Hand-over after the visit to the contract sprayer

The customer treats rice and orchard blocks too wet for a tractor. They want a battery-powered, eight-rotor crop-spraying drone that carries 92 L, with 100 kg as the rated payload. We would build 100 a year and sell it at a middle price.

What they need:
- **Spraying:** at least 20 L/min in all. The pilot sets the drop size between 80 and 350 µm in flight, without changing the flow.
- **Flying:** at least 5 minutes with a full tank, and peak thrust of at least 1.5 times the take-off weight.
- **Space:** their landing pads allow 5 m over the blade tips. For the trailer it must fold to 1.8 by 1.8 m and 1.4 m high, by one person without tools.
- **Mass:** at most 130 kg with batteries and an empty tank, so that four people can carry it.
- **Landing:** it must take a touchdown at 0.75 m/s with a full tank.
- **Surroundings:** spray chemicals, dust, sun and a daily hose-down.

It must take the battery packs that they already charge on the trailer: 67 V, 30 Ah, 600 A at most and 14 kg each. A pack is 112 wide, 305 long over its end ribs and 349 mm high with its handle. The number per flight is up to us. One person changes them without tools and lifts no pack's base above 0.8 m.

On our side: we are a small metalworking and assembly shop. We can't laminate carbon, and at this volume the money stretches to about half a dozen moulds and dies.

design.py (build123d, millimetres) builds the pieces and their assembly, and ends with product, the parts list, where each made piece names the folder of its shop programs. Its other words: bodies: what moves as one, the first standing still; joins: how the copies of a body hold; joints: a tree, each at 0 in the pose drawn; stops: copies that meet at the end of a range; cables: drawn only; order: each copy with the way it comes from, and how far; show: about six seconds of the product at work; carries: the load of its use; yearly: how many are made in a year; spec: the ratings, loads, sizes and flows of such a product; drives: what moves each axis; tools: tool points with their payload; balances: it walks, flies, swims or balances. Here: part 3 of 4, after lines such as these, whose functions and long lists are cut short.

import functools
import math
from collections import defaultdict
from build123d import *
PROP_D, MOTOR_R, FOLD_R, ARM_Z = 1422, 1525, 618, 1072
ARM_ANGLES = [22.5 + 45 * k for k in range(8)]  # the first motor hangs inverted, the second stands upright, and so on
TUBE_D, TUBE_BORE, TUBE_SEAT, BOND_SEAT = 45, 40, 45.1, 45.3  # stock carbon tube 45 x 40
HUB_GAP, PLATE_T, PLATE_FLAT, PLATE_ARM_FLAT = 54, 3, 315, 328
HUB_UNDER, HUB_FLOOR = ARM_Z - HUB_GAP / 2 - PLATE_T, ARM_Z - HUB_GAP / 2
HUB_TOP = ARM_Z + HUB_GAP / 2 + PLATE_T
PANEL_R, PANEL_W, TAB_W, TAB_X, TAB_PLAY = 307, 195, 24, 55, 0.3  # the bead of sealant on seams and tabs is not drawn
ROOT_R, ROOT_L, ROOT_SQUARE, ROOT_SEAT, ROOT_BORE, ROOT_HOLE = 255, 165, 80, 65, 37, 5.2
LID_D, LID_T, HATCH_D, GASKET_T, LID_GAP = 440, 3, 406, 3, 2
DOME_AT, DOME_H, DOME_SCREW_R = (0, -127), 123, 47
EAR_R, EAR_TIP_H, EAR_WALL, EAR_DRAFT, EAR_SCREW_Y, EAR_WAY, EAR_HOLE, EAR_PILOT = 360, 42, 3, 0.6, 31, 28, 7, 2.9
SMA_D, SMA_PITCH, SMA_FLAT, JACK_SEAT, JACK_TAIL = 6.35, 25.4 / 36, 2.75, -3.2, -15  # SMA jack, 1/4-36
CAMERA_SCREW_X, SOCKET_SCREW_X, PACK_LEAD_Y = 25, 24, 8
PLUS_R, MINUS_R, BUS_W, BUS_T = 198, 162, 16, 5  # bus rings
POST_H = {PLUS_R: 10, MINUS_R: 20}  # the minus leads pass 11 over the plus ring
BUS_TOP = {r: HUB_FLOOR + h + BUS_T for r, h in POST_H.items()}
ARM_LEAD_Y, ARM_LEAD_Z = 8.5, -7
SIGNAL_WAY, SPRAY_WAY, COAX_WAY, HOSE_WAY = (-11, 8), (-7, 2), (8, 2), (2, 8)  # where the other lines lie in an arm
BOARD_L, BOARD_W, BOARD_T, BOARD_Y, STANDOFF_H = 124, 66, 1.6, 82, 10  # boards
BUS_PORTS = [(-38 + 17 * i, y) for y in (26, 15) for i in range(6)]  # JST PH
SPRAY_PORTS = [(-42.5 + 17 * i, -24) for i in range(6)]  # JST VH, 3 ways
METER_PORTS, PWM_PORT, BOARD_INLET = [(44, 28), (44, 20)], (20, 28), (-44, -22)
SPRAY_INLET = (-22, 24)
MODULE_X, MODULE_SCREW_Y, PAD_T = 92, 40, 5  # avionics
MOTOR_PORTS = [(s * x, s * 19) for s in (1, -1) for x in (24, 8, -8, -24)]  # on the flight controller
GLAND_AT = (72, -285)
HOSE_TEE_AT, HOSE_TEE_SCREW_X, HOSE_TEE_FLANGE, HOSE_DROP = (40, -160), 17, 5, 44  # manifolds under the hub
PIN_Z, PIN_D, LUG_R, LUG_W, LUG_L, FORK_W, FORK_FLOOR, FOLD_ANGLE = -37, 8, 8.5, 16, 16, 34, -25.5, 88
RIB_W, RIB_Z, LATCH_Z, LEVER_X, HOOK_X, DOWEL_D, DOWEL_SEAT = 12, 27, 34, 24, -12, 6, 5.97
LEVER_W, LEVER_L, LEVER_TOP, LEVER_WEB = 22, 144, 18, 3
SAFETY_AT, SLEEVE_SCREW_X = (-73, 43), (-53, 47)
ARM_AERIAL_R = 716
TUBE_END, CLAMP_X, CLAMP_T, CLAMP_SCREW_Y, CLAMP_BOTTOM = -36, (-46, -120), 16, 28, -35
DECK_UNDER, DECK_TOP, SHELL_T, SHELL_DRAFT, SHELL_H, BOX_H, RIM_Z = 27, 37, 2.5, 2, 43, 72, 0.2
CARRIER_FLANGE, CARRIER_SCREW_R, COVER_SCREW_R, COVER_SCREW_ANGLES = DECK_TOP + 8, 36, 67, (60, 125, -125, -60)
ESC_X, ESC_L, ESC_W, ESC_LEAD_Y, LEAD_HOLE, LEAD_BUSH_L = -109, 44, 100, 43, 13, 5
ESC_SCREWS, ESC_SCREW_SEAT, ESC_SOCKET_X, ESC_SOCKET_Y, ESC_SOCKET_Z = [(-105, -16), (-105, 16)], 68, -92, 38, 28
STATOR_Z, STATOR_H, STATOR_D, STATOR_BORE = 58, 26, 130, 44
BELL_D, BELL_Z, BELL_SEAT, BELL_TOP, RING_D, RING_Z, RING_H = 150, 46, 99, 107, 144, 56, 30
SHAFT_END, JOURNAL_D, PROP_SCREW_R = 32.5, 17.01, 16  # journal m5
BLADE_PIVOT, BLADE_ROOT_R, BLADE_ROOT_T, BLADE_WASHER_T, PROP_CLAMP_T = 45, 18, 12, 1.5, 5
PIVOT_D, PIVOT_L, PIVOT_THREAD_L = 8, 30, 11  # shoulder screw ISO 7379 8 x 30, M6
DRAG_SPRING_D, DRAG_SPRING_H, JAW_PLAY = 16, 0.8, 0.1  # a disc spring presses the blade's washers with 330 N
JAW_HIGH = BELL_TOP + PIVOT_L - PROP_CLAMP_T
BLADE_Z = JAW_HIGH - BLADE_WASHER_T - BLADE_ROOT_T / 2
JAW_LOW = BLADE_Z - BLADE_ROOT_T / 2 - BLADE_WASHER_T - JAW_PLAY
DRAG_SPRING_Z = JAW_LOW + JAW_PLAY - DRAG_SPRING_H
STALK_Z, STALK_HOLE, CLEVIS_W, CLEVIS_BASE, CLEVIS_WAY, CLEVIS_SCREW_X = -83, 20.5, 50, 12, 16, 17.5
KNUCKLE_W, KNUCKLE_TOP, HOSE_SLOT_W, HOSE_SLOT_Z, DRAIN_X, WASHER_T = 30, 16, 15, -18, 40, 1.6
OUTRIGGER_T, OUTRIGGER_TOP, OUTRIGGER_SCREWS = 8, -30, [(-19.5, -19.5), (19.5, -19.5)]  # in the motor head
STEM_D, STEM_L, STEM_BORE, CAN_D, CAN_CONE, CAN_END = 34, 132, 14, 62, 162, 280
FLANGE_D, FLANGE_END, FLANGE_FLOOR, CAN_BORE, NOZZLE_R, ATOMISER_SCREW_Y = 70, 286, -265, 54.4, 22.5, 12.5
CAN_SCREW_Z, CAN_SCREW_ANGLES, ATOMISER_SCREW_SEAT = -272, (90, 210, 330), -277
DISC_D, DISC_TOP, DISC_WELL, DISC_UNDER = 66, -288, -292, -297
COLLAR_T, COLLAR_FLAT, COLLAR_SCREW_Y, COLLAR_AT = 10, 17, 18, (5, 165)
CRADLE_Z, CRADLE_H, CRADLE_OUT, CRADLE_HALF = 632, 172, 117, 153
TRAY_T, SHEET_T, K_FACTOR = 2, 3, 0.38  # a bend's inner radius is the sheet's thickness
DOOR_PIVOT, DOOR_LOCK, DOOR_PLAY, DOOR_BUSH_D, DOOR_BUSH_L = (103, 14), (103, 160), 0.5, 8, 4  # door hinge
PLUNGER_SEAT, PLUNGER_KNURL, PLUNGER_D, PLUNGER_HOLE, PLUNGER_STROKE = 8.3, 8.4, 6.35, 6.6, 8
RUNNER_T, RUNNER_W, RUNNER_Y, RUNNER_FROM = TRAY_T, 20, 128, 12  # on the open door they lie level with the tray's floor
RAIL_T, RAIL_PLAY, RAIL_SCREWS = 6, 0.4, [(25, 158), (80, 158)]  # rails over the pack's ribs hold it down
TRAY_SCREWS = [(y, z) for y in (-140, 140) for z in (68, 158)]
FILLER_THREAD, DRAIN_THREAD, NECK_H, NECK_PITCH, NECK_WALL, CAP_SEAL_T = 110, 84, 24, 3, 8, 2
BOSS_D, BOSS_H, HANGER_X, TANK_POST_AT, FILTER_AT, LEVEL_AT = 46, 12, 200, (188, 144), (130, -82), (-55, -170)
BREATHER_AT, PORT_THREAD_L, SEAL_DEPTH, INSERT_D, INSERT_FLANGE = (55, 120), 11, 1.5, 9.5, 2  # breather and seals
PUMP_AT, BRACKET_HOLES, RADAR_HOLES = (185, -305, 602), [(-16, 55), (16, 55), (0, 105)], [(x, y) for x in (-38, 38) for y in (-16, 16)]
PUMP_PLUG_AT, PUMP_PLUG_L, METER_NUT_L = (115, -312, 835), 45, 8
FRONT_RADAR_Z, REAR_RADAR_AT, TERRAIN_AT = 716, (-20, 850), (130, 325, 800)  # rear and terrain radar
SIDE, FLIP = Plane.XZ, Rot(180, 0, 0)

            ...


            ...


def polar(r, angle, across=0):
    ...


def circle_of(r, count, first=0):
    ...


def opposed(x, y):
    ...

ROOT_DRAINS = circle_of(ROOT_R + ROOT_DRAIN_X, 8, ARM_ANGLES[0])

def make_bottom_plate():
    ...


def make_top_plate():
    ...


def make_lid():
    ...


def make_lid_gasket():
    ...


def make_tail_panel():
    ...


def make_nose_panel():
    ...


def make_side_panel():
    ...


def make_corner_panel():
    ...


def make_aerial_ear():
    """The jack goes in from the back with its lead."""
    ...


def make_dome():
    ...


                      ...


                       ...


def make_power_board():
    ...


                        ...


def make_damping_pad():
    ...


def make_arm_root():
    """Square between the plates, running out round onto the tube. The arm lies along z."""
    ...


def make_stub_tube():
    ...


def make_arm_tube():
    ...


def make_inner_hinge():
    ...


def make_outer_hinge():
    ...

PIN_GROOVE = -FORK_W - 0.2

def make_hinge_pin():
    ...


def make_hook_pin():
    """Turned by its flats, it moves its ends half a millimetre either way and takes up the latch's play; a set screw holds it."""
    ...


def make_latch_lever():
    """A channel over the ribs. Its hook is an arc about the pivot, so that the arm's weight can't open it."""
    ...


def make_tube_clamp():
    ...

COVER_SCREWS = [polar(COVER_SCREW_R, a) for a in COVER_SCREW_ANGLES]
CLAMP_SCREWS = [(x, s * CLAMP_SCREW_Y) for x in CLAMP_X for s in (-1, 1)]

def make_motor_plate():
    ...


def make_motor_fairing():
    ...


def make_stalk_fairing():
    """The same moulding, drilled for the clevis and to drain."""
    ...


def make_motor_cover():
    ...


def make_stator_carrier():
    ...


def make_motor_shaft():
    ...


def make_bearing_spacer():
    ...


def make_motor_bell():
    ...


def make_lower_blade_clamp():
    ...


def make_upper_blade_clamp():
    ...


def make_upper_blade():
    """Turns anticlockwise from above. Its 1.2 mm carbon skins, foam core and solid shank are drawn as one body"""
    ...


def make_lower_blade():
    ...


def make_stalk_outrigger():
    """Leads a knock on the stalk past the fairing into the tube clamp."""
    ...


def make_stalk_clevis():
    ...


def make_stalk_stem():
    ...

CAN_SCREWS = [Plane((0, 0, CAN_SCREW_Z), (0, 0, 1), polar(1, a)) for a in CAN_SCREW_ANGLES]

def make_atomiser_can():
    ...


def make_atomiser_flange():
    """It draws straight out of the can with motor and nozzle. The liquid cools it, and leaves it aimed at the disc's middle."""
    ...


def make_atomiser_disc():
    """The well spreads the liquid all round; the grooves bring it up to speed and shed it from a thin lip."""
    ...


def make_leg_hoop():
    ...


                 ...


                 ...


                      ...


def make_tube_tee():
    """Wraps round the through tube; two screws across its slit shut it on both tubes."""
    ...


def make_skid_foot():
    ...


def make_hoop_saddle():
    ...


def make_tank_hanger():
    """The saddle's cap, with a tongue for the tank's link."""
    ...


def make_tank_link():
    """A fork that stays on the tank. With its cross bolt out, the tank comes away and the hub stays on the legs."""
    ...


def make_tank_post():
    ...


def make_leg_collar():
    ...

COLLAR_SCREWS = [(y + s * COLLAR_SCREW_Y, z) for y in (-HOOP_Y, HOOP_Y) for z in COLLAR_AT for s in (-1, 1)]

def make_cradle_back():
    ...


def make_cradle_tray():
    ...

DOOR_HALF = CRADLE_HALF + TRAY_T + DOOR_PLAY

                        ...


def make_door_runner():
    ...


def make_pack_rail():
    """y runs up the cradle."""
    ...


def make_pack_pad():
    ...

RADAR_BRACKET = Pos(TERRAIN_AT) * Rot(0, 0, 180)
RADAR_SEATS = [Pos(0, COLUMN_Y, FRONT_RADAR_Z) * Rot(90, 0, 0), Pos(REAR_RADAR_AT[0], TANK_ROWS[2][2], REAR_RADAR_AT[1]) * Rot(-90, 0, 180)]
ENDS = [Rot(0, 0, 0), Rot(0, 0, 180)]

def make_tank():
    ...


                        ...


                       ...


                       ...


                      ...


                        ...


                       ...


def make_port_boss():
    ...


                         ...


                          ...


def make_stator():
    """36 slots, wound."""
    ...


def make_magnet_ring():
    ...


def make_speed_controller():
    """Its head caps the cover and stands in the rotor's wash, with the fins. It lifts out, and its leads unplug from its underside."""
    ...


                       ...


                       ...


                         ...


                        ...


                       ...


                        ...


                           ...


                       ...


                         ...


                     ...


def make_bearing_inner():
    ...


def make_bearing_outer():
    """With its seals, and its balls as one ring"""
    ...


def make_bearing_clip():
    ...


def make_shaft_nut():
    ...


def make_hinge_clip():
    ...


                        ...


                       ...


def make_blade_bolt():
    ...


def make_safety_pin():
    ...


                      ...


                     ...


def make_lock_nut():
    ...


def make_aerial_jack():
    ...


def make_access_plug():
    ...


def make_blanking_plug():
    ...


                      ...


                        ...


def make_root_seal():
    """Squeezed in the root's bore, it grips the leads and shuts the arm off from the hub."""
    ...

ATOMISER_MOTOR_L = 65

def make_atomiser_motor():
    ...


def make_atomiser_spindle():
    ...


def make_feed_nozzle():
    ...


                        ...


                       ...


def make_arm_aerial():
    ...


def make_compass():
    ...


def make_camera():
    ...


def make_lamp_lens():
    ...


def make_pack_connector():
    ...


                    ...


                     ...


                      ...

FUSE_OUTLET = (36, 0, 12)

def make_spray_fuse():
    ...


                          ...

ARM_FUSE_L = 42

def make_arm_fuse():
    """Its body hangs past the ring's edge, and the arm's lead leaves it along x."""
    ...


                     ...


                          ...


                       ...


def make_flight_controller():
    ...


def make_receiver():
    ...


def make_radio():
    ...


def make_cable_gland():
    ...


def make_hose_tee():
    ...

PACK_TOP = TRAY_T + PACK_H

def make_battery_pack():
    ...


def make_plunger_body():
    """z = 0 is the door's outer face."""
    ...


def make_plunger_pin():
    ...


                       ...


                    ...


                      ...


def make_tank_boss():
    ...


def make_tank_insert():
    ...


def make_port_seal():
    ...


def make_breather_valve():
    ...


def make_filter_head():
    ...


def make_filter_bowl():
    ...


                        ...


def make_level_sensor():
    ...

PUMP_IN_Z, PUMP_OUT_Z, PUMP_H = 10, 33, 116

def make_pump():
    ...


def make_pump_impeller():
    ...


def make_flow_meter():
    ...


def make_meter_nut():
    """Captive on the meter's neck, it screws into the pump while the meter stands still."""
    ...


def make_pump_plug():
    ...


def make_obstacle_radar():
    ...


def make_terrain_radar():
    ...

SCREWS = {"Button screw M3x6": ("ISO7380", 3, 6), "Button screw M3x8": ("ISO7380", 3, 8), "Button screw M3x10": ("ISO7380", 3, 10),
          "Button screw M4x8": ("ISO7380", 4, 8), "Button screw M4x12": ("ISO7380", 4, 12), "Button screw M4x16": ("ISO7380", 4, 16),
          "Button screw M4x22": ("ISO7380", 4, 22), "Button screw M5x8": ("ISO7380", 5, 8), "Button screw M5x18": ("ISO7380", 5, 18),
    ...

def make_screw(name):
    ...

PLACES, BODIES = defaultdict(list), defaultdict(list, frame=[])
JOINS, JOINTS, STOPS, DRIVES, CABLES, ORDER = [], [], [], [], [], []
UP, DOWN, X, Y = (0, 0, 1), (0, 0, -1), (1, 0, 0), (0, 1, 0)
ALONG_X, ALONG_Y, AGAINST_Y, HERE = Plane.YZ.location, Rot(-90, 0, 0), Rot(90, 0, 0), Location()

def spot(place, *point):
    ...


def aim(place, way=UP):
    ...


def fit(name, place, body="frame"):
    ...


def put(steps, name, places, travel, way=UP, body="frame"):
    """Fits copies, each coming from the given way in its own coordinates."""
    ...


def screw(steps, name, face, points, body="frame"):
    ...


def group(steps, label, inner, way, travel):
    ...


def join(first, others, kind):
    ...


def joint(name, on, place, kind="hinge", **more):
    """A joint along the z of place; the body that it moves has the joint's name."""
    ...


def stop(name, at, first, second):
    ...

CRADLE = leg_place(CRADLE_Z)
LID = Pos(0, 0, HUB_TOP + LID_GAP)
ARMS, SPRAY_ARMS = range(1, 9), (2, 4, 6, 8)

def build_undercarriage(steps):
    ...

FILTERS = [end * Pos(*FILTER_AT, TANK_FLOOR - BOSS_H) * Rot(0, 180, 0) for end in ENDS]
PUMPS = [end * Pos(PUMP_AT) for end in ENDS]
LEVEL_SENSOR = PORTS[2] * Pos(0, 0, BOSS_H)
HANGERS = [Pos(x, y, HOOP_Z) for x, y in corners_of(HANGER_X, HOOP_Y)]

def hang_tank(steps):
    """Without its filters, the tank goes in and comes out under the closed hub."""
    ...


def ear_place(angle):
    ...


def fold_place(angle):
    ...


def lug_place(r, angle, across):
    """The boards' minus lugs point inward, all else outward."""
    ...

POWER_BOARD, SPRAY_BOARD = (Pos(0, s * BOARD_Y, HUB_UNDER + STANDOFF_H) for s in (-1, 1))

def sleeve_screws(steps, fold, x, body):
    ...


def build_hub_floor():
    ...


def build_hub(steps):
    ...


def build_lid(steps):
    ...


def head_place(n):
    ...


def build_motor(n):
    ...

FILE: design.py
def build_arm(n):
    steps, fold, head, arm = [], fold_place(ARM_ANGLES[n - 1]), head_place(n), f"fold {n}"
    tube = put(steps, "Arm tube", fold, 20, body=arm)
    sleeve = put(steps, "Outer hinge", fold, 80, (-1, 0, 0), arm)
    join(tube, sleeve, "glue")
    sleeve_screws(steps, fold, SLEEVE_SCREW_X[1], arm)
    join(sleeve, put(steps, "Hinge bush", fold * Pos(0, -LUG_W / 2, PIN_Z) * ALONG_Y, 45, body=arm), "press")
    if n in (1, 4):
        join(tube, put(steps, "Arm aerial", fold * Pos(ARM_AERIAL_R - FOLD_R, 0), 780, X, arm), "clamp")
    for x in reversed(CLAMP_X):
        join(tube, put(steps, "Tube clamp", head * Pos(x, 0), 110, X, arm), "clamp")
    screw(steps, "Locating screw", head * Pos(0, 0, DECK_UNDER - 0.5), [(CLAMP_X[1], 0)], arm)  # a pin in the tube's hole; it clamps nothing
    plate = put(steps, "Motor plate", head * Pos(0, 0, DECK_UNDER), 30, body=arm)
    join(plate, put(steps, "Lead bush", [head * Pos(ESC_X, s * ESC_LEAD_Y, DECK_UNDER) for s in (-1, 1)], 70, DOWN, arm), "press")
    screw(steps, "Clamp screw", head * Pos(0, 0, DECK_TOP), CLAMP_SCREWS, arm)
    put(steps, "Motor cover", head, 80, body=arm)
    screw(steps, "Button screw M4x14", head * Pos(0, 0, SHELL_H), COVER_SCREWS, arm)
    group(steps, f"motor {n}", build_motor(n), aim(head), 60)
    screw(steps, "Button screw M5x18", head * Pos(0, 0, DECK_UNDER) * FLIP, circle_of(CARRIER_SCREW_R, 4, 45), arm)
    put(steps, "Speed controller", head, 60, body=arm)
    screw(steps, "Cap screw M4x40", head * Pos(0, 0, ESC_SCREW_SEAT), ESC_SCREWS, arm)
    if n % 2:
        put(steps, "Motor fairing", head, 60, DOWN, arm)
        put(steps, "Blanking plug", head * Pos(0, 0, -SHELL_H) * FLIP, 20, body=arm)
    else:
        put(steps, "Stalk outrigger", head, 30, DOWN, arm)
        screw(steps, "Button screw M5x18", head * Pos(CLAMP_X[0] + CLAMP_T / 2 + OUTRIGGER_T, 0) * ALONG_X, OUTRIGGER_SCREWS, arm)
        put(steps, "Stalk fairing", head, 60, DOWN, arm)
        put(steps, "Stalk clevis", head * Pos(0, 0, STALK_Z), 20, DOWN, arm)
        screw(steps, "Cap screw M5x25", head * Pos(0, 0, -SHELL_H - CLEVIS_BASE) * FLIP, opposed(CLEVIS_SCREW_X, 0), arm)
    screw(steps, "Button screw M4x8", head * Pos(0, 0, CLAMP_BOTTOM - SHELL_T) * FLIP, [(x, 0) for x in CLAMP_X], arm)
    return steps


BLADE_STOW, STALK_IN, STALK_OUT = 80, 95, -106


def stowed(n):
    """Blades and stalk lie along the arm before it folds."""
    return {f"blade {n}a": BLADE_STOW, f"blade {n}b": -BLADE_STOW, **({} if n % 2 else {f"stalk {n}": 90})}


def hang_arm(steps, n):
    fold, arm, latch, safety = fold_place(ARM_ANGLES[n - 1]), f"fold {n}", f"latch {n}", f"safety {n}"
    inner, outer = f"Inner hinge-{n}", f"Outer hinge-{n}"
    group(steps, f"arm {n}", build_arm(n), aim(fold, X), 60)
    pin = fold * Pos(0, FORK_W / 2, PIN_Z) * ALONG_Y
    put(steps, "Hinge pin", pin, 55)
    put(steps, "Hinge clip", pin * Pos(0, 0, PIN_GROOVE - 0.72) * Rot(0, 0, -90), 20, (-1, 0, 0))
    pivot = fold * Pos(LEVER_X, 0, LATCH_Z)
    lever = put(steps, "Latch lever", pivot, 40, (-0.08, 0, 1), latch)
    join(outer, put(steps, "Latch dowel", pivot * Pos(0, -LEVER_W / 2) * ALONG_Y, 45, body=arm), "press")
    catch = fold * Pos(SAFETY_AT[0], LEVER_W / 2, SAFETY_AT[1]) * ALONG_Y
    put(steps, "Safety pin", catch, 45, body=safety)
    joint(safety, "frame", catch, "slide", range=[0, 30], comes_out=True)
    joint(arm, "frame", fold * Pos(0, 0, PIN_Z) * ALONG_Y, range=[0, FOLD_ANGLE], after={safety: 30, latch: 60, **stowed(n)},
          holds_by=[lever, f"Hook pin-{n}"])
    joint(latch, arm, pivot * ALONG_Y, range=[0, 90], after={safety: 30}, holds_by="hand")
    stop(arm, 0, outer, inner), stop(arm, FOLD_ANGLE, outer, inner), stop(latch, 0, lever, inner), stop(latch, 90, lever, outer)


def hang_stalk(steps, n):
    place, stalk, disc = head_place(n) * Pos(0, 0, STALK_Z), f"stalk {n}", f"atomiser {n}"
    inner, floor = [], place * Pos(0, 0, FLANGE_FLOOR)
    put(inner, "Atomiser flange", place, 20, body=stalk)
    unit = [fit("Atomiser motor", floor, stalk), fit("Atomiser spindle", floor, disc)]
    inner.append({"put": unit, "from": list(UP), "travel": 40})
    screw(inner, "Cap screw M3x16", place * Pos(0, 0, ATOMISER_SCREW_SEAT) * FLIP, opposed(0, ATOMISER_SCREW_Y), stalk)
    put(inner, "Feed nozzle", floor * Pos(NOZZLE_R, 0), 65, body=stalk)
    put(inner, "Atomiser disc", place, 20, DOWN, disc)
    under = place * Pos(0, 0, DISC_UNDER) * FLIP
    put(inner, "Disc washer", under, 10, body=disc)
    screw(inner, "Button screw M4x10", under * Pos(0, 0, 1), [(0, 0)], disc)
    put(inner, "Atomiser can", place, 90, body=stalk)
    for plane in CAN_SCREWS:
        screw(inner, "Button screw M3x10", place * plane.offset(CAN_D / 2).location, [(0, 0)], stalk)
    stem = put(inner, "Stalk stem", place, 30, body=stalk)
    group(steps, f"sprayer {n}", inner, DOWN, 60)
    for side in (ALONG_Y, AGAINST_Y):
        washer = put(steps, "Stalk washer", place * side * Pos(0, 0, CLEVIS_W / 2), 70, body=stalk)
        screw(steps, "Button screw M6x18", place * side * Pos(0, 0, CLEVIS_W / 2 + WASHER_T), [(0, 0)], stalk)
    joint(stalk, f"fold {n}", place * ALONG_Y, range=[STALK_OUT, STALK_IN], holds_by=[washer, f"Stalk clevis-{n // 2}"])
    joint(disc, stalk, floor * FLIP)  # clockwise from above, so that drag tightens the end screw
    DRIVES.append({"joint": disc, "by": unit, "rated": 0.18, "peak": 0.4, "speed": 90000})


def fit_propeller(steps, n):
    hub, rotor, inner = head_place(n) * Rot(0, 0, 90), f"rotor {n}", []
    bell = put(inner, "Motor bell", hub, 20, body=rotor)
    join(bell, put(inner, "Magnet ring", hub * Pos(0, 0, RING_Z), 55, DOWN, rotor), "glue")
    group(steps, f"bell {n}", inner, aim(hub), 80)
    inner, pivots = [], [hub * end * Pos(BLADE_PIVOT, 0) for end in ENDS]
    put(inner, "Lower blade clamp", hub, 20, body=rotor)
    for letter, pivot in zip("ab", pivots):
        name = f"blade {n}{letter}"
        put(inner, "Drag spring", pivot * Pos(0, 0, DRAG_SPRING_Z), 30, body=rotor)
        washer = put(inner, "Blade washer", pivot * Pos(0, 0, JAW_LOW + JAW_PLAY), 30, body=rotor)
        if n % 2:
            blade = put(inner, "Lower blade", pivot * Pos(0, 0, BLADE_Z) * FLIP, 40, DOWN, name)
        else:
            blade = put(inner, "Upper blade", pivot * Pos(0, 0, BLADE_Z), 40, UP, name)
        join(blade, put(inner, "Blade bush", pivot * Pos(0, 0, BLADE_Z - BLADE_ROOT_T / 2 + 0.25), 30, body=name), "press")
        put(inner, "Blade washer", pivot * Pos(0, 0, JAW_HIGH - BLADE_WASHER_T), 20, body=rotor)
        joint(name, rotor, pivot * Pos(0, 0, BLADE_Z), range=[-90, 90], holds_by=[washer, blade])
    put(inner, "Upper blade clamp", hub * Pos(0, 0, JAW_HIGH), 20, body=rotor)
    put(inner, "Blade bolt", [p * Pos(0, 0, BELL_TOP + PIVOT_L) for p in pivots], 50, body=rotor)
    put(inner, "Nut washer", [p * Pos(0, 0, BELL_TOP) * FLIP for p in pivots], 15, body=rotor)
    put(inner, "Lock nut", [p * Pos(0, 0, BELL_TOP - WASHER_T) * FLIP for p in pivots], 15, body=rotor)  # tight against the bolt's shoulder
    group(steps, f"propeller {n}", inner, aim(hub), 30)
    screw(steps, "Button screw M5x45", hub * Pos(0, 0, JAW_HIGH + PROP_CLAMP_T), circle_of(PROP_SCREW_R, 4, 45), rotor)


def hang_cradle(steps, n):
    place, inner = ENDS[n - 1] * CRADLE, []
    back = place * Pos(-COLLAR_FLAT - SHEET_T, 0) * ALONG_X
    tray = put(inner, "Cradle tray", place, 20)
    nuts = [place * Pos(DOOR_PIVOT[0], s * CRADLE_HALF, DOOR_PIVOT[1]) * Rot(s * 90, 0, 0) for s in (-1, 1)]
    join(tray, put(inner, "Clinch nut", nuts + [back * Pos(*p, SHEET_T + TRAY_T) for p in TRAY_SCREWS], 10), "press")
    for s in (-1, 1):
        put(inner, "Pack rail", place * Pos(0, s * (CRADLE_HALF - RAIL_T / 2) + RAIL_T / 2) * AGAINST_Y, 40, Y)
        put(inner, "Button screw M4x8", [place * Pos(x, s * (CRADLE_HALF + TRAY_T), z) * Rot(-s * 90, 0, 0) for x, z in RAIL_SCREWS], 14)
    plate = put(inner, "Cradle back", back, 20, DOWN)
    put(inner, "Button screw M5x8", [back * Pos(p) * FLIP for p in TRAY_SCREWS], 15)
    join(plate, put(inner, "Pack pad", [back * Pos(y, CRADLE_H / 2, SHEET_T) for y in (-109, 109)], 140), "glue")
    steps += [{"group": f"cradle {n}", "steps": inner}, {"put": [f"@cradle {n}"], "from": aim(place, (-1, 0, 0)), "travel": 150}]
    put(steps, "Button screw M4x22", [back * Pos(p) * FLIP for p in COLLAR_SCREWS], 30)


def load_pack(steps, n):
    place, door, pack, locks = ENDS[n - 1] * CRADLE, f"door {n}", f"pack {n}", {}
    put(steps, "Battery pack", place, 130, X, pack)
    inner, face = [], place * Pos(CRADLE_OUT + SHEET_T, 0) * Rot(0, -90, 0)
    lid = put(inner, "Cradle door", face, 20, body=door)
    join(lid, put(inner, "Door runner", [face * Pos(0, s * RUNNER_Y, SHEET_T) for s in (-1, 1)], 30, body=door), "glue")
    group(steps, f"door leaf {n}", inner, aim(place, X), 40)
    for letter, s in zip("ab", (-1, 1)):
        pivot, seat = (place * Pos(x, s * (DOOR_HALF + SHEET_T), z) * Rot(-s * 90, 0, 0) for x, z in (DOOR_PIVOT, DOOR_LOCK))
        wall, lock = pivot * Pos(0, 0, -SHEET_T - DOOR_PLAY), f"lock {n}{letter}"
        put(steps, "Door bush", wall, 15)
        screw(steps, "Button screw M5x8", wall * Pos(0, 0, DOOR_BUSH_L), [(0, 0)])
        plunger = [fit("Plunger body", seat, door), fit("Plunger pin", seat, lock)]
        steps.append({"put": plunger, "from": aim(seat), "travel": 20})
        join(lid, plunger[0], "press")
        joint(lock, door, seat, "slide", range=[0, PLUNGER_STROKE], holds_by=plunger)
        locks[lock] = PLUNGER_STROKE
    joint(door, "frame", place * Pos(DOOR_PIVOT[0], 0, DOOR_PIVOT[1]) * ALONG_Y, range=[0, 90], after=locks, holds_by=[plunger[1], f"Cradle tray-{n}"])
    stop(door, 90, lid, f"Cradle tray-{n}")
    joint(pack, "frame", place * ALONG_X, "slide", range=[0, 130], comes_out=True, after={**locks, door: 90})


HOOPS = build_undercarriage(ORDER)
for n in (1, 2):
    hang_cradle(ORDER, n)
for hanger in HANGERS:
    halves = [put(ORDER, "Tank hanger", hanger, 40, DOWN), put(ORDER, "Hoop saddle", hanger, 40)]
    join(HOOPS[1 if hanger.position.Y > 0 else -1], halves, "clamp")
group(ORDER, "hub floor", build_hub_floor(), UP, 60)
build_hub(ORDER)
hang_tank(ORDER)
for n in ARMS:
    hang_arm(ORDER, n)
for n in SPRAY_ARMS:
    hang_stalk(ORDER, n)
build_lid(ORDER)
for n in ARMS:
    fit_propeller(ORDER, n)
for n in (1, 2):
    load_pack(ORDER, n)


# Leads and hoses

RED, BLACK, HOSE = "red rubber", "black rubber", "white plastic"
LOOM_Z, HOSE_Z, COIL_R = HUB_FLOOR + 45, HUB_UNDER - HOSE_DROP, 15.5


def run(body, place, *points):
    return [(body, Vector(spot(place, *p))) for p in points]


def fixed(*points):
    return run("frame", HERE, *points)


def lead(d, finish, way, radius=None):
    """A lead along straight runs. It sweeps through gentle corners; sharp ones are rounded to a little over three diameters."""
    points = [p for _, p in way]
    heads = [(b - a).normalized() for a, b in zip(points, points[1:])]
    through = [(way[0][0], points[0], heads[0])]
    for (body, p), a, b in zip(way[1:], heads, heads[1:]):
        r, half, mean = radius or 3.4 * d, a.get_angle(b) / 2, (a + b).normalized()
        if half > 20:
            through += [(body, p - a * r * tan(half), a), (body, p + (b - a).normalized() * (r / cos(half) - r), mean), (body, p + b * r * tan(half), b)]
        else:
            through.append((body, p, mean))
    through.append((way[-1][0], points[-1], heads[-1]))
    CABLES.append({"d": d, "finish": finish, "through": [[body, [round(v, 2) for v in p], [round(v, 4) for v in h]] for body, p, h in through]})


def socket_on(board, port, z=LOOM_Z):
    """Up from a socket on a board to the loom under the lid."""
    x, y, top = spot(board, *port, BOARD_T)
    return fixed((x, y, top), (x, y, z))


def onto(x, y):
    """Down from the loom to a socket on the flight controller, radio or receiver."""
    return fixed((x, y, LOOM_Z), (x, y, HUB_FLOOR + (18 if abs(x) > 50 else 18 + PAD_T)))


def coil(y, z, start, pitch, turns):
    """A lead lies in a loose coil along the tube's wall, which pays out the 70 mm that folding takes."""
    first = math.degrees(math.atan2(z, y))
    return [(start + pitch * k / 6, *polar(COIL_R, first + 60 * k)) for k in range(6 * turns + 1)]


def through_arm(n, y, z):
    fold = fold_place(ARM_ANGLES[n - 1])
    outer = run(f"fold {n}", fold, (50, y, z), *coil(y, z, 110, 150, 4), (MOTOR_R - 150 - FOLD_R, y, z))
    return run("frame", fold, (-50, y, z)) + outer


def into_arm(n, y, z, r=185, height=LOOM_Z):
    """Over the rings and straight through the root's seal."""
    return fixed(*[(*polar(x, ARM_ANGLES[n - 1], y), h) for x, h in ((r, height), (232, ARM_Z + z), (ROOT_R - 3, ARM_Z + z), (ROOT_R + 15, ARM_Z + z))])


def wire_arm(n):
    """The leads lie in loops in the fairing, long enough to lift the controller out."""
    head, arm, angle, flip = head_place(n), f"fold {n}", ARM_ANGLES[n - 1], -1 if n % 2 else 1
    for r, side, colour in ((PLUS_R, 1, RED), (MINUS_R, -1, BLACK)):
        s, way = side * flip, (side * ARM_LEAD_Y, ARM_LEAD_Z)
        fused = r == PLUS_R
        start = run("frame", lug_place(r, angle, way[0]), (ARM_FUSE_L if fused else 22, 0, 5)) + into_arm(n, *way, PLUS_R + 2, BUS_TOP[r] + 5)[2 * fused:]
        turn = run(arm, head, (10, s * ARM_LEAD_Y, ARM_LEAD_Z * flip), (10, s * 73, -2), (-62, s * ESC_LEAD_Y, -2), (ESC_X, s * ESC_LEAD_Y, -2),
                   (ESC_X, s * ESC_LEAD_Y, DECK_TOP))
        lead(8, colour, start + through_arm(n, *way) + turn, 25)
    y, z = (v * flip for v in SIGNAL_WAY)
    turn = run(arm, head, (-10, y, z), (-10, -ESC_SOCKET_Y, 11), (ESC_SOCKET_X, -ESC_SOCKET_Y, 11), (ESC_SOCKET_X, -ESC_SOCKET_Y, ESC_SOCKET_Z))
    lead(3, BLACK, onto(*MOTOR_PORTS[n - 1])[::-1] + into_arm(n, *SIGNAL_WAY) + through_arm(n, *SIGNAL_WAY) + turn)
    for k in (-1, 0, 1):
        x, y, socket = 8 * k + 4, 49 + 3 * k, (ESC_SOCKET_X, ESC_SOCKET_Y + 7 * k)
        lead(5, BLACK, run(arm, head, (x, y, STATOR_Z - 5), (x, y, 11), (-46, 44 + 6 * k, 11), (*socket, 11), (*socket, ESC_SOCKET_Z)), 16)

def wire_sprayer(n, port):
    """The hose runs under the hub and up into the root outside its seal, in one length from manifold to nozzle."""
    stalk, entry = head_place(n) * Pos(0, 0, STALK_Z), ROOT_DRAINS[n - 1]
    reach = (22, 180) if n % 4 == 0 else (-22, -50)
    start = run("frame", ENDS[n < 5] * Pos(*HOSE_TEE_AT, HOSE_Z), *[(x, 0, 0) for x in reach]) + fixed((*entry, HOSE_Z), (*entry, ARM_Z + HOSE_WAY[1]))
    drop = run(f"fold {n}", head_place(n), (0, *HOSE_WAY), (0, 2, -SHELL_H))
    drop += run(f"stalk {n}", stalk, (0, 2, -20), (0, 2, -140), (1, 2, -160), (NOZZLE_R, 0, -196), (NOZZLE_R, 0, -215), (NOZZLE_R, 0, FLANGE_FLOOR + 32))
    lead(8, HOSE, start + through_arm(n, *HOSE_WAY) + drop)
    drop = run(f"fold {n}", head_place(n), (0, -4.5, SPRAY_WAY[1]), (0, -4.5, -SHELL_H))
    drop += run(f"stalk {n}", stalk, (0, -4.5, -20), (0, -4.5, FLANGE_FLOOR + ATOMISER_MOTOR_L))
    lead(3.5, BLACK, socket_on(SPRAY_BOARD, port) + into_arm(n, *SPRAY_WAY) + through_arm(n, *SPRAY_WAY) + drop)


def down_gland(end, dx, dy, z=1000):
    x, y = GLAND_AT[0] + dx, GLAND_AT[1] + dy
    return run("frame", end, (x - 32, y + 60, LOOM_Z), (x, y, LOOM_Z), (x, y, z))


def wire_pump(k):
    end, pump = ENDS[k], PUMPS[k]
    lead(14, HOSE, run("frame", FILTERS[k], (0, -40, 18), (0, -110, 18)) + run("frame", pump, (-110, -3, -92), (-110, 0, PUMP_IN_Z), (-42, 0, PUMP_IN_Z)), 44)
    x, y = HOSE_TEE_AT
    rise = run("frame", end, (66, -305, 800), (78, -303, 880), (62, -300, 935), (x, -280, HOSE_Z), (x, y - 25, HOSE_Z))
    lead(12, HOSE, run("frame", pump, (-78, 0, PUMP_OUT_Z), (66 - PUMP_AT[0], 0, PUMP_OUT_Z)) + rise, 38)
    plug = end * Pos(PUMP_PLUG_AT)
    lead(5, BLACK, socket_on(SPRAY_BOARD, SPRAY_PORTS[4 + k]) + down_gland(end, 3.5, -2) + run("frame", plug, (0, 0, PUMP_PLUG_L + 25), (0, 0, PUMP_PLUG_L)))
    lead(5, BLACK, run("frame", plug, (0, 0, 0), (0, 0, -20)) + run("frame", pump, (-29, 0, PUMP_H + 10), (-29, 0, 100)))
    tail = run("frame", end, (98, -304, 900), (104, -300, 800)) + run("frame", pump, (-48, 0, 90), (-48, 0, PUMP_OUT_Z + 12))
    lead(2.5, HOSE, socket_on(SPRAY_BOARD, METER_PORTS[k]) + down_gland(end, 3, 4) + tail)


def wire_pack(n, port):
    end, (x, _, z) = ENDS[n - 1], spot(CRADLE, 35, 0, PACK_TOP)
    for r, side, colour in ((PLUS_R, 1, RED), (MINUS_R, -1, BLACK)):
        y, height = side * PACK_LEAD_Y, BUS_TOP[r] + 6.5
        lead(11, colour, run("frame", end, (r + 22, y, height), (240, y, height), (290, y, ARM_Z), (PANEL_R + PLATE_T, y, ARM_Z)))
        lead(11, BLACK, run("frame", end, (PANEL_R + PLATE_T + 20, y, ARM_Z), (x, y, ARM_Z)) + run(f"pack {n}", end, (x, y, z)), 34)
    data = ARM_Z + 6
    lead(3, BLACK, socket_on(POWER_BOARD, port) + run("frame", end, (240, 0, LOOM_Z), (290, 0, data), (PANEL_R + PLATE_T, 0, data)))
    lead(3, BLACK, run("frame", end, (PANEL_R + PLATE_T + 28, 0, data), (x, 0, data)) + run(f"pack {n}", end, (x, 0, z)), 30)


def wire_avionics(ports):
    def bus():
        return socket_on(POWER_BOARD, next(ports))
    def camera(x):
        return fixed((x, -240, LOOM_Z), (x, -285, ARM_Z), (x, -PANEL_R - PLATE_T, ARM_Z))
    for x, y in ((-16, 0), (-MODULE_X, -26), (MODULE_X, -26)):
        lead(3, BLACK, bus() + onto(x, y))
    lead(3, BLACK, bus() + fixed((*DOME_AT, LOOM_Z), spot(LID, *DOME_AT, LID_T)))
    lead(3, BLACK, bus() + camera(-2.5))
    lead(4, BLACK, onto(MODULE_X + 14, -26)[::-1] + camera(2))  # Ethernet
    lead(3, BLACK, bus() + onto(0, 0))
    lead(3, BLACK, socket_on(SPRAY_BOARD, PWM_PORT) + onto(16, 0))
    loop = fixed((100, -335, 900), (92, -365, 720), (60, -388, 615), (0, -388, 615), (0, -388, FRONT_RADAR_Z - 42))
    lead(5, BLACK, bus() + down_gland(ENDS[0], -2, -3.5) + loop, 28)
    lead(3, BLACK, bus() + down_gland(ENDS[0], -3, 3.5, 975) + run("frame", LEVEL_SENSOR, (80, 0, 28), (32, 0, 28)))
    lead(5, BLACK, bus() + down_gland(ENDS[1], -2, -3.5) + run("frame", RADAR_SEATS[1], (0, 60, 16), (0, 24, 16)))
    lead(3, BLACK, bus() + down_gland(ENDS[1], -3, 3.5, 960) + run("frame", RADAR_BRACKET, (70, 0, 130), (70, 0, -11), (36, 0, -11)))
    for angle, x, y in ((45, MODULE_X + 12, 26), (135, MODULE_X - 12, 26), (225, -MODULE_X - 12, 0), (315, -MODULE_X + 12, 0)):
        way = [(0, 0, JACK_TAIL), (0, 0, -EAR_WAY), (-60, 0, -EAR_WAY), (-75, 0, -EAR_WAY), (-140, 0, LOOM_Z - HUB_TOP)]
        lead(2.5, BLACK, run("frame", ear_place(angle), *way) + onto(x, y))
    for n, y in ((1, -8), (4, 8)):
        fold, x = fold_place(ARM_ANGLES[n - 1]), ARM_AERIAL_R - FOLD_R
        stub = run("frame", fold, (-320, *COAX_WAY), *coil(*COAX_WAY, -290, 70, 3), (-50, *COAX_WAY))
        tail = run(f"fold {n}", fold, (50, *COAX_WAY), (x, 0, COAX_WAY[1]), (x, 0, -TUBE_D / 2))
        lead(2.5, BLACK, onto(MODULE_X + 20, y)[::-1] + into_arm(n, *COAX_WAY) + stub + tail)


for n in ARMS:
    wire_arm(n)
for n, port in zip(SPRAY_ARMS, SPRAY_PORTS):
    wire_sprayer(n, port)
for k, (board, inlet, angle) in enumerate(((POWER_BOARD, BOARD_INLET, 270), (SPRAY_BOARD, SPRAY_INLET, 90))):
    wire_pump(k)
    wire_pack(k + 1, BUS_PORTS[10 + k])
    fuse = spot(lug_place(PLUS_R, angle, PACK_LEAD_Y), *FUSE_OUTLET)
    lead(4, RED, socket_on(board, (inlet[0] + 3, inlet[1])) + fixed((*fuse[:2], LOOM_Z), fuse))
    lead(4, BLACK, socket_on(board, (inlet[0] - 3, inlet[1])) + run("frame", lug_place(MINUS_R, angle, -PACK_LEAD_Y), (48, 0, 9), (22, 0, 3)))
wire_avionics(iter(BUS_PORTS))


def copies(name, shape):
    return [place * shape for place in PLACES[name]]


def screws(name):
    return copies(name, make_screw(name))


if __name__ == "__main__":
    assembly = Compound(children=[
        *copies("Cross tie", make_cross_tie()),  # Cross tie
        *copies("Rung", make_rung()),  # Rung
        *copies("Tube tee", make_tube_tee()),  # Tube tee
        *copies("Leg hoop", make_leg_hoop()),  # Leg hoop
        *copies("Leg collar", make_leg_collar()),  # Leg collar
        *copies("Skid", make_skid()),  # Skid
        *copies("Skid foot", make_skid_foot()),  # Skid foot
        *copies("Cradle tray", make_cradle_tray()),  # Cradle tray
        *copies("Clinch nut", make_clinch_nut()),  # Clinch nut
        *copies("Cradle back", make_cradle_back()),  # Cradle back
        *copies("Pack pad", make_pack_pad()),  # Pack pad
        *copies("Tank", make_tank()),  # Tank
        *copies("Tank boss", make_tank_boss()),  # Tank boss
        *copies("Port boss", make_port_boss()),  # Port boss
        *copies("Filler neck", make_filler_neck()),  # Filler neck
        *copies("Drain neck", make_drain_neck()),  # Drain neck
        *copies("Tank insert", make_tank_insert()),  # Tank insert
        *copies("Filler seal", make_filler_seal()),  # Filler seal
        *copies("Filler cap", make_filler_cap()),  # Filler cap
        *copies("Drain seal", make_drain_seal()),  # Drain seal
        *copies("Drain cap", make_drain_cap()),  # Drain cap
        *copies("Filter head", make_filter_head()),  # Filter head
        *copies("Filter mesh", make_filter_mesh()),  # Filter mesh
        *copies("Filter bowl", make_filter_bowl()),  # Filter bowl
        *copies("Port seal", make_port_seal()),  # Port seal
        *copies("Breather valve", make_breather_valve()),  # Breather valve
        *copies("Level sensor", make_level_sensor()),  # Level sensor
        *copies("Obstacle radar", make_obstacle_radar()),  # Obstacle radar
        *copies("Pump bracket", make_pump_bracket()),  # Pump bracket
        *copies("Radar bracket", make_radar_bracket()),  # Radar bracket
        *copies("Terrain radar", make_terrain_radar()),  # Terrain radar
        *copies("Pump", make_pump()),  # Pump
        *copies("Pump impeller", make_pump_impeller()),  # Pump impeller
        *copies("Flow meter", make_flow_meter()),  # Flow meter
        *copies("Tank hanger", make_tank_hanger()),  # Tank hanger
        *copies("Tank post", make_tank_post()),  # Tank post
        *copies("Hoop saddle", make_hoop_saddle()),  # Hoop saddle
        *copies("Bottom plate", make_bottom_plate()),  # Bottom plate
        *copies("Standoff", make_standoff()),  # Standoff
        *copies("Cable gland", make_cable_gland()),  # Cable gland
        *copies("Gland nut", make_gland_nut()),  # Gland nut
        *copies("Hose tee", make_hose_tee()),  # Hose tee
        *copies("Arm root", make_arm_root()),  # Arm root
        *copies("Stub tube", make_stub_tube()),  # Stub tube
        *copies("Inner hinge", make_inner_hinge()),  # Inner hinge
        *copies("Hook pin", make_hook_pin()),  # Hook pin
        *copies("Latch dowel", make_latch_dowel()),  # Latch dowel
        *copies("Bus post", make_bus_post()),  # Bus post
        *copies("Minus ring", make_minus_ring()),  # Minus ring
        *copies("Plus ring", make_plus_ring()),  # Plus ring
        *copies("Arm lug", make_arm_lug()),  # Arm lug
        *copies("Pack lug", make_pack_lug()),  # Pack lug
        *copies("Board lug", make_board_lug()),  # Board lug
        *copies("Power board", make_power_board()),  # Power board
        *copies("Spray board", make_spray_board()),  # Spray board
        *copies("Damping pad", make_damping_pad()),  # Damping pad
        *copies("Flight controller", make_flight_controller()),  # Flight controller
        *copies("Radio", make_radio()),  # Radio
        *copies("Receiver", make_receiver()),  # Receiver
        *copies("Side panel", make_side_panel()),  # Side panel
        *copies("Pack connector", make_pack_connector()),  # Pack connector
        *copies("Corner panel", make_corner_panel()),  # Corner panel
        *copies("Aerial bush", make_aerial_bush()),  # Aerial bush
        *copies("Aerial ear", make_aerial_ear()),  # Aerial ear
        *copies("Tail panel", make_tail_panel()),  # Tail panel
        *copies("Nose panel", make_nose_panel()),  # Nose panel
        *copies("Camera", make_camera()),  # Camera
        *copies("Lamp lens", make_lamp_lens()),  # Lamp lens
        *copies("Top plate", make_top_plate()),  # Top plate
        *copies("Lid nut", make_lid_nut()),  # Lid nut
        *copies("Rod aerial", make_rod_aerial()),  # Rod aerial
        *copies("Stub aerial", make_stub_aerial()),  # Stub aerial
        *copies("Arm tube", make_arm_tube()),  # Arm tube
        *copies("Outer hinge", make_outer_hinge()),  # Outer hinge
        *copies("Hinge bush", make_hinge_bush()),  # Hinge bush
        *copies("Arm aerial", make_arm_aerial()),  # Arm aerial
        *copies("Tube clamp", make_tube_clamp()),  # Tube clamp
        *copies("Motor plate", make_motor_plate()),  # Motor plate
        *copies("Lead bush", make_lead_bush()),  # Lead bush
        *copies("Speed controller", make_speed_controller()),  # Speed controller
        *copies("Motor cover", make_motor_cover()),  # Motor cover
        *copies("Stator carrier", make_stator_carrier()),  # Stator carrier
        *copies("Bearing outer", make_bearing_outer()),  # Bearing outer
        *copies("Bearing inner", make_bearing_inner()),  # Bearing inner
        *copies("Bearing spacer", make_bearing_spacer()),  # Bearing spacer
        *copies("Stator", make_stator()),  # Stator
        *copies("Motor shaft", make_motor_shaft()),  # Motor shaft
        *copies("Shaft nut", make_shaft_nut()),  # Shaft nut
        *copies("Motor fairing", make_motor_fairing()),  # Motor fairing
        *copies("Blanking plug", make_blanking_plug()),  # Blanking plug
        *copies("Hinge pin", make_hinge_pin()),  # Hinge pin
        *copies("Hinge clip", make_hinge_clip()),  # Hinge clip
        *copies("Latch lever", make_latch_lever()),  # Latch lever
        *copies("Safety pin", make_safety_pin()),  # Safety pin
        *copies("Stalk clevis", make_stalk_clevis()),  # Stalk clevis
        *copies("Stalk outrigger", make_stalk_outrigger()),  # Stalk outrigger
        *copies("Stalk fairing", make_stalk_fairing()),  # Stalk fairing
        *copies("Atomiser flange", make_atomiser_flange()),  # Atomiser flange
        *copies("Atomiser motor", make_atomiser_motor()),  # Atomiser motor
        *copies("Atomiser spindle", make_atomiser_spindle()),  # Atomiser spindle
        *copies("Feed nozzle", make_feed_nozzle()),  # Feed nozzle
        *copies("Atomiser disc", make_atomiser_disc()),  # Atomiser disc
        *copies("Atomiser can", make_atomiser_can()),  # Atomiser can
        *copies("Stalk stem", make_stalk_stem()),  # Stalk stem
        *copies("Stalk washer", make_stalk_washer()),  # Stalk washer
        *copies("Lid", make_lid()),  # Lid
        *copies("Compass", make_compass()),  # Compass
        *copies("Dome", make_dome()),  # Dome
        *copies("Lid gasket", make_lid_gasket()),  # Lid gasket
        *copies("Motor bell", make_motor_bell()),  # Motor bell
        *copies("Magnet ring", make_magnet_ring()),  # Magnet ring
        *copies("Lower blade clamp", make_lower_blade_clamp()),  # Lower blade clamp
        *copies("Blade washer", make_blade_washer()),  # Blade washer
        *copies("Lower blade", make_lower_blade()),  # Lower blade
        *copies("Blade bush", make_blade_bush()),  # Blade bush
        *copies("Upper blade clamp", make_upper_blade_clamp()),  # Upper blade clamp
        *copies("Upper blade", make_upper_blade()),  # Upper blade
        *copies("Battery pack", make_battery_pack()),  # Battery pack
        *copies("Cradle door", make_cradle_door()),  # Cradle door
        *copies("Door bush", make_door_bush()),  # Door bush
        *copies("Tank link", make_tank_link()),  # Tank link
        *copies("Lock nut", make_lock_nut()),  # Lock nut
        *copies("Access plug", make_access_plug()),  # Access plug
        *copies("Meter nut", make_meter_nut()),  # Meter nut
        *copies("Pump plug", make_pump_plug()),  # Pump plug
        *copies("Hub pillar", make_hub_pillar()),  # Hub pillar
        *copies("Root dowel", make_root_dowel()),  # Root dowel
        *copies("Root seal", make_root_seal()),  # Root seal
        *copies("Tall bus post", make_tall_bus_post()),  # Tall bus post
        *copies("Avionics fuse", make_avionics_fuse()),  # Avionics fuse
        *copies("Spray fuse", make_spray_fuse()),  # Spray fuse
        *copies("Arm fuse", make_arm_fuse()),  # Arm fuse
        *copies("Aerial jack", make_aerial_jack()),  # Aerial jack
        *copies("Jack nut", make_jack_nut()),  # Jack nut
        *copies("Lid spacer", make_lid_spacer()),  # Lid spacer
        *copies("Bearing clip", make_bearing_clip()),  # Bearing clip
        *copies("Bearing spring", make_bearing_spring()),  # Bearing spring
        *copies("Disc washer", make_disc_washer()),  # Disc washer
        *copies("Drag spring", make_drag_spring()),  # Drag spring
        *copies("Blade bolt", make_blade_bolt()),  # Blade bolt
        *copies("Nut washer", make_nut_washer()),  # Nut washer
        *copies("Pack rail", make_pack_rail()),  # Pack rail
        *copies("Door runner", make_door_runner()),  # Door runner
        *copies("Plunger body", make_plunger_body()),  # Plunger body
        *copies("Plunger pin", make_plunger_pin()),  # Plunger pin
        *screws("Button screw M4x16"),  # Button screw M4x16
        *screws("Button screw M4x22"),  # Button screw M4x22
        *screws("Button screw M4x12"),  # Button screw M4x12
        *screws("Button screw M4x8"),  # Button screw M4x8
        *screws("Cap screw M6x16"),  # Cap screw M6x16
        *screws("Button screw M3x10"),  # Button screw M3x10
        *screws("Button screw M5x12"),  # Button screw M5x12
        *screws("Cap screw M5x35"),  # Cap screw M5x35
        *screws("Button screw M5x8"),  # Button screw M5x8
        *screws("Button screw M3x6"),  # Button screw M3x6
        *screws("Button screw M3x8"),  # Button screw M3x8
        *screws("Clamp screw"),  # Clamp screw
        *screws("Button screw M6x18"),  # Button screw M6x18
        *screws("Dome screw"),  # Dome screw
        *screws("Button screw M5x45"),  # Button screw M5x45
        *screws("Ear screw"),  # Ear screw
        *screws("Cap screw M3x16"),  # Cap screw M3x16
        *screws("Cap screw M4x40"),  # Cap screw M4x40
        *screws("Cap screw M6x30"),  # Cap screw M6x30
        *screws("Button screw M5x18"),  # Button screw M5x18
        *screws("Button screw M4x10"),  # Button screw M4x10
        *screws("Button screw M4x14"),  # Button screw M4x14
        *screws("Cap screw M5x25"),  # Cap screw M5x25
        *screws("Locating screw"),  # Locating screw
        *screws("Hook set screw"),  # Hook set screw
    ])


def thread(d, pitch, start, end, at=((0, 0),), male=False):
    return [{"male": male, "d": d, "pitch": pitch, "from": [x, y, start], "to": [x, y, end]} for x, y in at]


def pillar_threads(height):
    return thread(3, 0.5, 0, -PLATE_T, male=True) + thread(3, 0.5, height, height - 6)


def made(material, finish, *names, **more):
    return {name: {"folder": name.lower().replace(" ", "_"), "material": material, "finish": finish, **more} for name in names}


def bought(what, finish, material, grams, threads=(), **more):
    return {"bought": what, "finish": finish, "material": material, "grams": grams, **({"threads": threads} if threads else {}), **more}


ALU, HARD_ALU, SHEET, STAINLESS, NYLON = "aluminium 6061-T6", "aluminium 7075-T6", "aluminium 5052-H32", "stainless steel 303", "PA6-GF30"
DARK, GREY, SLATE, PLASTIC, CARBON = "black anodised", "grey anodised", "dark grey anodised", "#1c1c1e plastic", "#303032 plastic"
MOTOR = "frameless outrunner motor 130 x 26, 36 slots 42 poles, 45 rpm/V, 67 V 3500 W (9000 W peak)"
ATOMISER = "sealed brushless atomiser motor with driver, 67 V 320 W, 15000 rpm"
PUMP = "brushless motor with impeller pump head, driver, damper and check valve, 67 V 150 W, 12 L/min at 3 bar"
FILTER = "suction filter M24 x 1.5, 50 mesh, clear bowl"
CAMERA = "1080p camera with two LED lamps, 12 V 8 W"
METER = "flow meter 1 to 20 L/min, pulse output, with a sealed swivel nut M12 x 1.5"
BLADE = "folding propeller blade 56 x 20, carbon laminate on a foam core, for 3000 rpm, "
PLUNGER = "self-clinching spring plunger with a knurled collar, pin 6.35 x 8, quarter-turn rest position"
METER_THREAD = {"d": 12, "pitch": 1.5}


def spin(turns, spraying):
    """All rotors, and with them pumps and atomisers."""
    return {**{f"rotor {n}": 360 * turns for n in ARMS}, **{f"pump {n}": 360 * spraying for n in (1, 2)}, **{f"atomiser {n}": 720 * spraying for n in SPRAY_ARMS}}


product = {
    "name": "Eight-rotor spraying drone, 92 L",
    "yearly": 100,
    "pieces": {
        **made(HARD_ALU, SLATE, "Bottom plate"),
        **made(ALU, SLATE, "Top plate", "Lid"),
        **made(ALU, GREY, "Nose panel", "Tail panel", "Side panel", "Corner panel", "Tank post"),
        **made(HARD_ALU, DARK, "Inner hinge", "Outer hinge", "Upper blade clamp", "Skid"),
        **made(ALU, DARK, "Arm root", "Latch lever", "Motor bell", "Lower blade clamp", "Stalk clevis", "Leg hoop", "Rung", "Cross tie",
               "Hoop saddle", "Tank hanger", "Tank link", "Leg collar", "Pack rail"),
        **made(ALU, "aluminium", "Tube clamp", "Motor plate", "Stator carrier", "Stalk outrigger"),
        **made(ALU, DARK, "Stalk stem", threads=thread(24, 1.5, -STEM_L - 3, -STEM_L - 20, male=True)),
        **made(ALU, DARK, "Atomiser flange"),
        **made("acetal (POM)", PLASTIC, "Atomiser can", threads=thread(24, 1.5, -STEM_L, -STEM_L - 18)),
        **made("acetal (POM)", "#b4b4b4 plastic", "Atomiser disc"),
        **made(SHEET, DARK, "Cradle back", "Cradle tray", "Cradle door", "Door runner", "Pump bracket", "Radar bracket"),
        **made("aluminium A356", "black paint", "Tube tee"),
        **made(STAINLESS, "stainless steel", "Motor shaft", "Bearing spacer", "Hook pin"),
        **made("alloy steel 42CrMo4", "zinc steel", "Hinge pin"),  # from quenched and tempered bar
        **made("copper", "red paint", "Plus ring"),  # both rings are insulated with epoxy powder, but for their tinned pads
        **made("copper", "black paint", "Minus ring"),
        **made("FR4", "green plastic", "Power board", "Spray board"),
        **made(NYLON, PLASTIC, "Motor fairing", "Stalk fairing", "Motor cover"),
        **made("PA12", "#8a8c90 plastic", "Dome"),
        **made("ASA", "#8a8c90 plastic", "Aerial ear"),
        **made("rubber EPDM", "black rubber", "Skid foot", "Filler seal", "Drain seal"),
        **made("foam", "black rubber", "Damping pad", "Pack pad", "Lid gasket"),  # closed-cell EPDM
        **made("HDPE", "white plastic", "Tank", "Port boss"),
        **made("HDPE", "white plastic", "Filler neck", threads=thread(FILLER_THREAD, NECK_PITCH, 9, NECK_H, male=True)),
        **made("HDPE", "white plastic", "Drain neck", threads=thread(DRAIN_THREAD, NECK_PITCH, 9, NECK_H, male=True)),
        **made("HDPE", PLASTIC, "Filler cap", threads=thread(FILLER_THREAD, NECK_PITCH, 7, 20)),
        **made("HDPE", PLASTIC, "Drain cap", threads=thread(DRAIN_THREAD, NECK_PITCH, 7, 20)),
        # The carbon tubes come cut and drilled. A unit's material is that of its case or core
        "Arm tube": bought("carbon fibre tube 45 x 40 x 857", CARBON, "carbon fibre", 445),
        "Stub tube": bought("carbon fibre tube 45 x 40 x 284", CARBON, "carbon fibre", 147),
        "Upper blade": bought(BLADE + "anticlockwise", "#555558 plastic", "carbon fibre", 230),
        "Lower blade": bought(BLADE + "clockwise", "#555558 plastic", "carbon fibre", 230),
        "Stator": bought(MOTOR, "copper", "steel", 1400),
        "Magnet ring": bought(MOTOR, "steel", "steel", 520),
        "Speed controller": bought("potted sensorless FOC speed controller, 67 V 60 A (160 A peak), finned case, bullet sockets, PWM and telemetry", DARK, "aluminium", 380),
        "Bearing inner": {"bought": "BEARING 6003"},
        "Bearing outer": {"bought": "BEARING 6003"},
        "Shaft nut": bought("self-locking bearing nut M17 x 1, all metal, with friction ring, 28 x 7", "steel", "steel", 18, thread(17, 1, 0, -7)),
        "Bearing clip": bought("internal circlip JV 35 x 1.5, with inverted lugs", "blackened steel", "spring steel", 4, flexible=True),
        # Wave and disc springs are drawn as plain rings of their fitted height
        "Bearing spring": bought("wave spring washer for a 35 bearing, 4.5 free, 100 N at 2", "stainless steel", "stainless steel", 1),
        "Drag spring": bought("disc spring washer DIN 2093 16 x 8.2 x 0.6, 1.05 free", "stainless steel", "stainless steel", 0.7),
        "Blade bolt": bought("shoulder screw ISO 7379 8 x 30, M6, class 12.9", "blackened steel", "steel", 19,
                             thread(6, 1, -PIVOT_L, -PIVOT_L - PIVOT_THREAD_L, male=True)),
        "Nut washer": {"bought": "ISO7089 M6"},
        "Lock nut": {"bought": "ISO7040 M6"},
        "Disc washer": bought("large washer ISO 7093 M4", "stainless steel", "stainless steel", 0.8),
        "Hinge bush": bought("bronze bush 8 x 10 x 16", "brass", "bronze", 4),
        "Blade bush": bought("knurled brass bush 8 x 10 x 11.5", "brass", "brass", 3),
        "Blade washer": bought("nylon washer 35 x 8.4 x 1.5", PLASTIC, "PA6", 1.6),
        # Each pair of disc springs is drawn as one ring, pressed flat
        "Stalk washer": bought("disc spring washer DIN 2093 18 x 6.2 x 0.8, nested pair, 2.1 free", "stainless steel", "stainless steel", 3),
        "Hinge clip": {"bought": "DIN6799 6"},
        "Latch dowel": {"bought": "ISO2338 6x22"},
        "Root dowel": {"bought": "ISO2338 8x16"},
        "Root seal": bought("split five-way cable sealing insert 39 x 8, with plugs for unused ways", "black rubber", "rubber EPDM", 9),
        "Access plug": bought("closed rubber grommet for a 14 hole", "black rubber", "rubber", 1),
        "Lid spacer": bought("spacer ring 8 x 4.3 x 2", "stainless steel", "stainless steel", 0.6),
        "Safety pin": bought("ball-lock pin 5 x 22", "blackened steel", "stainless steel", 8),
        "Blanking plug": bought("closed rubber grommet for a 20.5 hole", "black rubber", "rubber", 3),
        "Lead bush": bought("cable grommet bush 13 x 9", "black rubber", "rubber", 1),
        "Aerial bush": bought("cable grommet bush 7 x 3.5", "black rubber", "rubber", 0.3),
        "Atomiser motor": bought(ATOMISER, DARK, "aluminium", 240, thread(3, 0.5, 0, 6, opposed(0, ATOMISER_SCREW_Y))),
        "Atomiser spindle": bought(ATOMISER, "stainless steel", "stainless steel", 21, thread(4, 0.7, DISC_UNDER - FLANGE_FLOOR, DISC_UNDER - FLANGE_FLOOR + 11)),
        "Feed nozzle": bought("hose nozzle M6 with anti-drip valve, for 8 mm hose", "stainless steel", "stainless steel", 10, thread(6, 1, 0, -7, male=True)),
        "Stub aerial": bought("helical RTK satellite aerial, SMA plug", PLASTIC, "ABS", 25, thread(SMA_D, SMA_PITCH, 2.2, 9)),
        "Rod aerial": bought("2.4 GHz rod aerial 155, SMA plug", PLASTIC, "ABS", 20, thread(SMA_D, SMA_PITCH, 2.2, 9)),
        "Aerial jack": bought("sealed SMA bulkhead jack on a coaxial lead with an MMCX plug", "brass", "brass", 4, thread(SMA_D, SMA_PITCH, JACK_SEAT, 8, male=True)),
        "Jack nut": bought("SMA bulkhead nut 1/4-36", "brass", "brass", 0.4, thread(SMA_D, SMA_PITCH, 0, 1.8)),
        "Arm aerial": bought("2.4 GHz rod aerial on a 45 mm tube clip", PLASTIC, "PA6", 32),
        "Compass": bought("satellite aerial and compass module on a mast, 12 V 1 W", PLASTIC, "ABS", 70),
        "Camera": bought(CAMERA, PLASTIC, "aluminium", 110, thread(3, 0.5, 0, 7, opposed(CAMERA_SCREW_X, 0))),
        "Lamp lens": bought(CAMERA, "chrome", "PC", 2),
        # The plug belongs to the pack's leads and is pulled before the pack slides out; it is drawn in one with its socket
        "Pack connector": bought("keyed anti-spark battery connector, 2 poles and 4 data pins, 300 A (600 A peak), panel socket with plug", "#f0b41e plastic", "PA6", 90,
                                 thread(3, 0.5, 0, 6, opposed(SOCKET_SCREW_X, 0))),
        "Arm lug": bought("tubular cable lug 16 mm2 M5", "zinc steel", "copper", 8),
        "Pack lug": bought("tubular cable lug 35 mm2 M5", "zinc steel", "copper", 14),
        "Board lug": bought("tubular cable lug 4 mm2 M5", "zinc steel", "copper", 3),
        "Spray fuse": bought("fuse 80 V 30 A in a terminal-mounted holder, M5", PLASTIC, "copper", 18),
        "Avionics fuse": bought("fuse 80 V 10 A in a terminal-mounted holder, M5", PLASTIC, "copper", 18),
        "Arm fuse": bought("fuse 80 V 150 A, opening within 1 s at 900 A, in a terminal-mounted holder, M5, for 16 mm2", PLASTIC, "copper", 30),
        "Bus post": bought("insulating spacer M3 x 10 with brass stud and insert", "red plastic", "PA6", 3, pillar_threads(POST_H[PLUS_R])),
        "Tall bus post": bought("insulating spacer M3 x 20 with brass stud and insert", "red plastic", "PA6", 5, pillar_threads(POST_H[MINUS_R])),
        "Hub pillar": bought("hexagon spacer M3 x 54, male and female", "aluminium", "aluminium", 4, pillar_threads(HUB_GAP)),
        "Standoff": {"bought": "STANDOFF M3x10"},  # the hardened stainless kind, for 7075 sheet
        "Flight controller": bought("flight controller with IMU and barometer, 12 V 4 W", SLATE, "aluminium", 95),
        "Radio": bought("fan-cooled control and video radio, 12 V 6 W", PLASTIC, "aluminium", 95),
        "Receiver": bought("two-aerial RTK satellite receiver, 12 V 2 W", PLASTIC, "aluminium", 70),
        "Cable gland": bought("cable gland M20 x 1.5 with a four-way seal", PLASTIC, "PA6", 11, thread(20, 1.5, 0, -9, male=True)),
        "Gland nut": bought("cable gland lock nut M20 x 1.5", PLASTIC, "PA6", 2, thread(20, 1.5, 0, 6)),
        "Hose tee": bought("flanged hose manifold, 12 to 2 x 8", PLASTIC, "PP", 26),
        "Battery pack": bought("lithium battery pack 18S 67 V 30 Ah 20 C with BMS protection, CAN, fuse, thermistor and keyed plug", "#6e7072 plastic", "ABS", 14000),
        "Plunger body": bought(PLUNGER, "blackened steel", "steel", 5),
        "Plunger pin": bought(PLUNGER, "blackened steel", "steel", 9),
        "Clinch nut": {"bought": "CLINCH M5"},
        "Lid nut": {"bought": "CLINCH M4"},
        "Door bush": bought("spacer sleeve 8 x 5.3 x 4", "stainless steel", "stainless steel", 1),
        "Port seal": {"bought": "ORING 24x2", "material": "rubber FKM"},
        "Breather valve": bought("two-way tank breather valve with float, M24 x 1.5", PLASTIC, "PP", 20, thread(24, 1.5, 0, -PORT_THREAD_L, male=True)),
        "Tank boss": bought("spin-weld boss with M6 insert", "white plastic", "HDPE", 20, thread(6, 1, BOSS_H, 2)),
        "Tank insert": bought("flanged blind spin-weld plug with brass M4 insert", "white plastic", "HDPE", 2, thread(4, 0.7, INSERT_FLANGE, -7)),
        "Filter head": bought(FILTER, PLASTIC, "PP", 70, thread(24, 1.5, 0, -PORT_THREAD_L, male=True)),
        "Filter bowl": bought(FILTER, "#b8c4c6 plastic", "PA6", 30),
        "Filter mesh": bought(FILTER, "stainless steel", "stainless steel", 8),
        "Level sensor": bought("ultrasonic level sensor M24, 12 V 0.5 W", PLASTIC, "PP", 90, thread(24, 1.5, 0, -PORT_THREAD_L, male=True)),
        "Pump": bought(PUMP, PLASTIC, "PP", 530, thread(4, 0.7, 0, 8, opposed(0, 20))
                       + [{"male": False, **METER_THREAD, "from": [-26, 0, PUMP_OUT_Z], "to": [-17, 0, PUMP_OUT_Z]}]),
        "Pump impeller": bought(PUMP, PLASTIC, "stainless steel", 70),
        "Pump plug": bought("sealed in-line connector, 3 poles, 10 A, plug and socket", PLASTIC, "PA6", 12),
        "Flow meter": bought(METER, PLASTIC, "PP", 55),
        "Meter nut": bought(METER, PLASTIC, "PP", 3, [{"male": True, **METER_THREAD, "from": [0, 0, 0], "to": [8, 0, 0]}]),
        "Obstacle radar": bought("24 GHz obstacle radar, 12 V 2 W, CAN", PLASTIC, "ABS", 130),
        "Terrain radar": bought("24 GHz terrain radar, 12 V 2 W, CAN", PLASTIC, "ABS", 90, thread(4, 0.7, 0, -8, opposed(0, 20))),
        **{name: {"bought": f"{standard} {'' if standard == 'TAPPING' else 'M'}{d}x{length}", "finish": "blackened steel"} for name, (standard, d, length) in SCREWS.items()},
    },
    "bodies": dict(BODIES),
    "joins": JOINS,
    "joints": JOINTS,
    "stops": STOPS,
    "drives": DRIVES,
    "tools": [{"on": "Tank-1", "at": [0, 0, 770], "payload_kg": 100}],
    "balances": True,
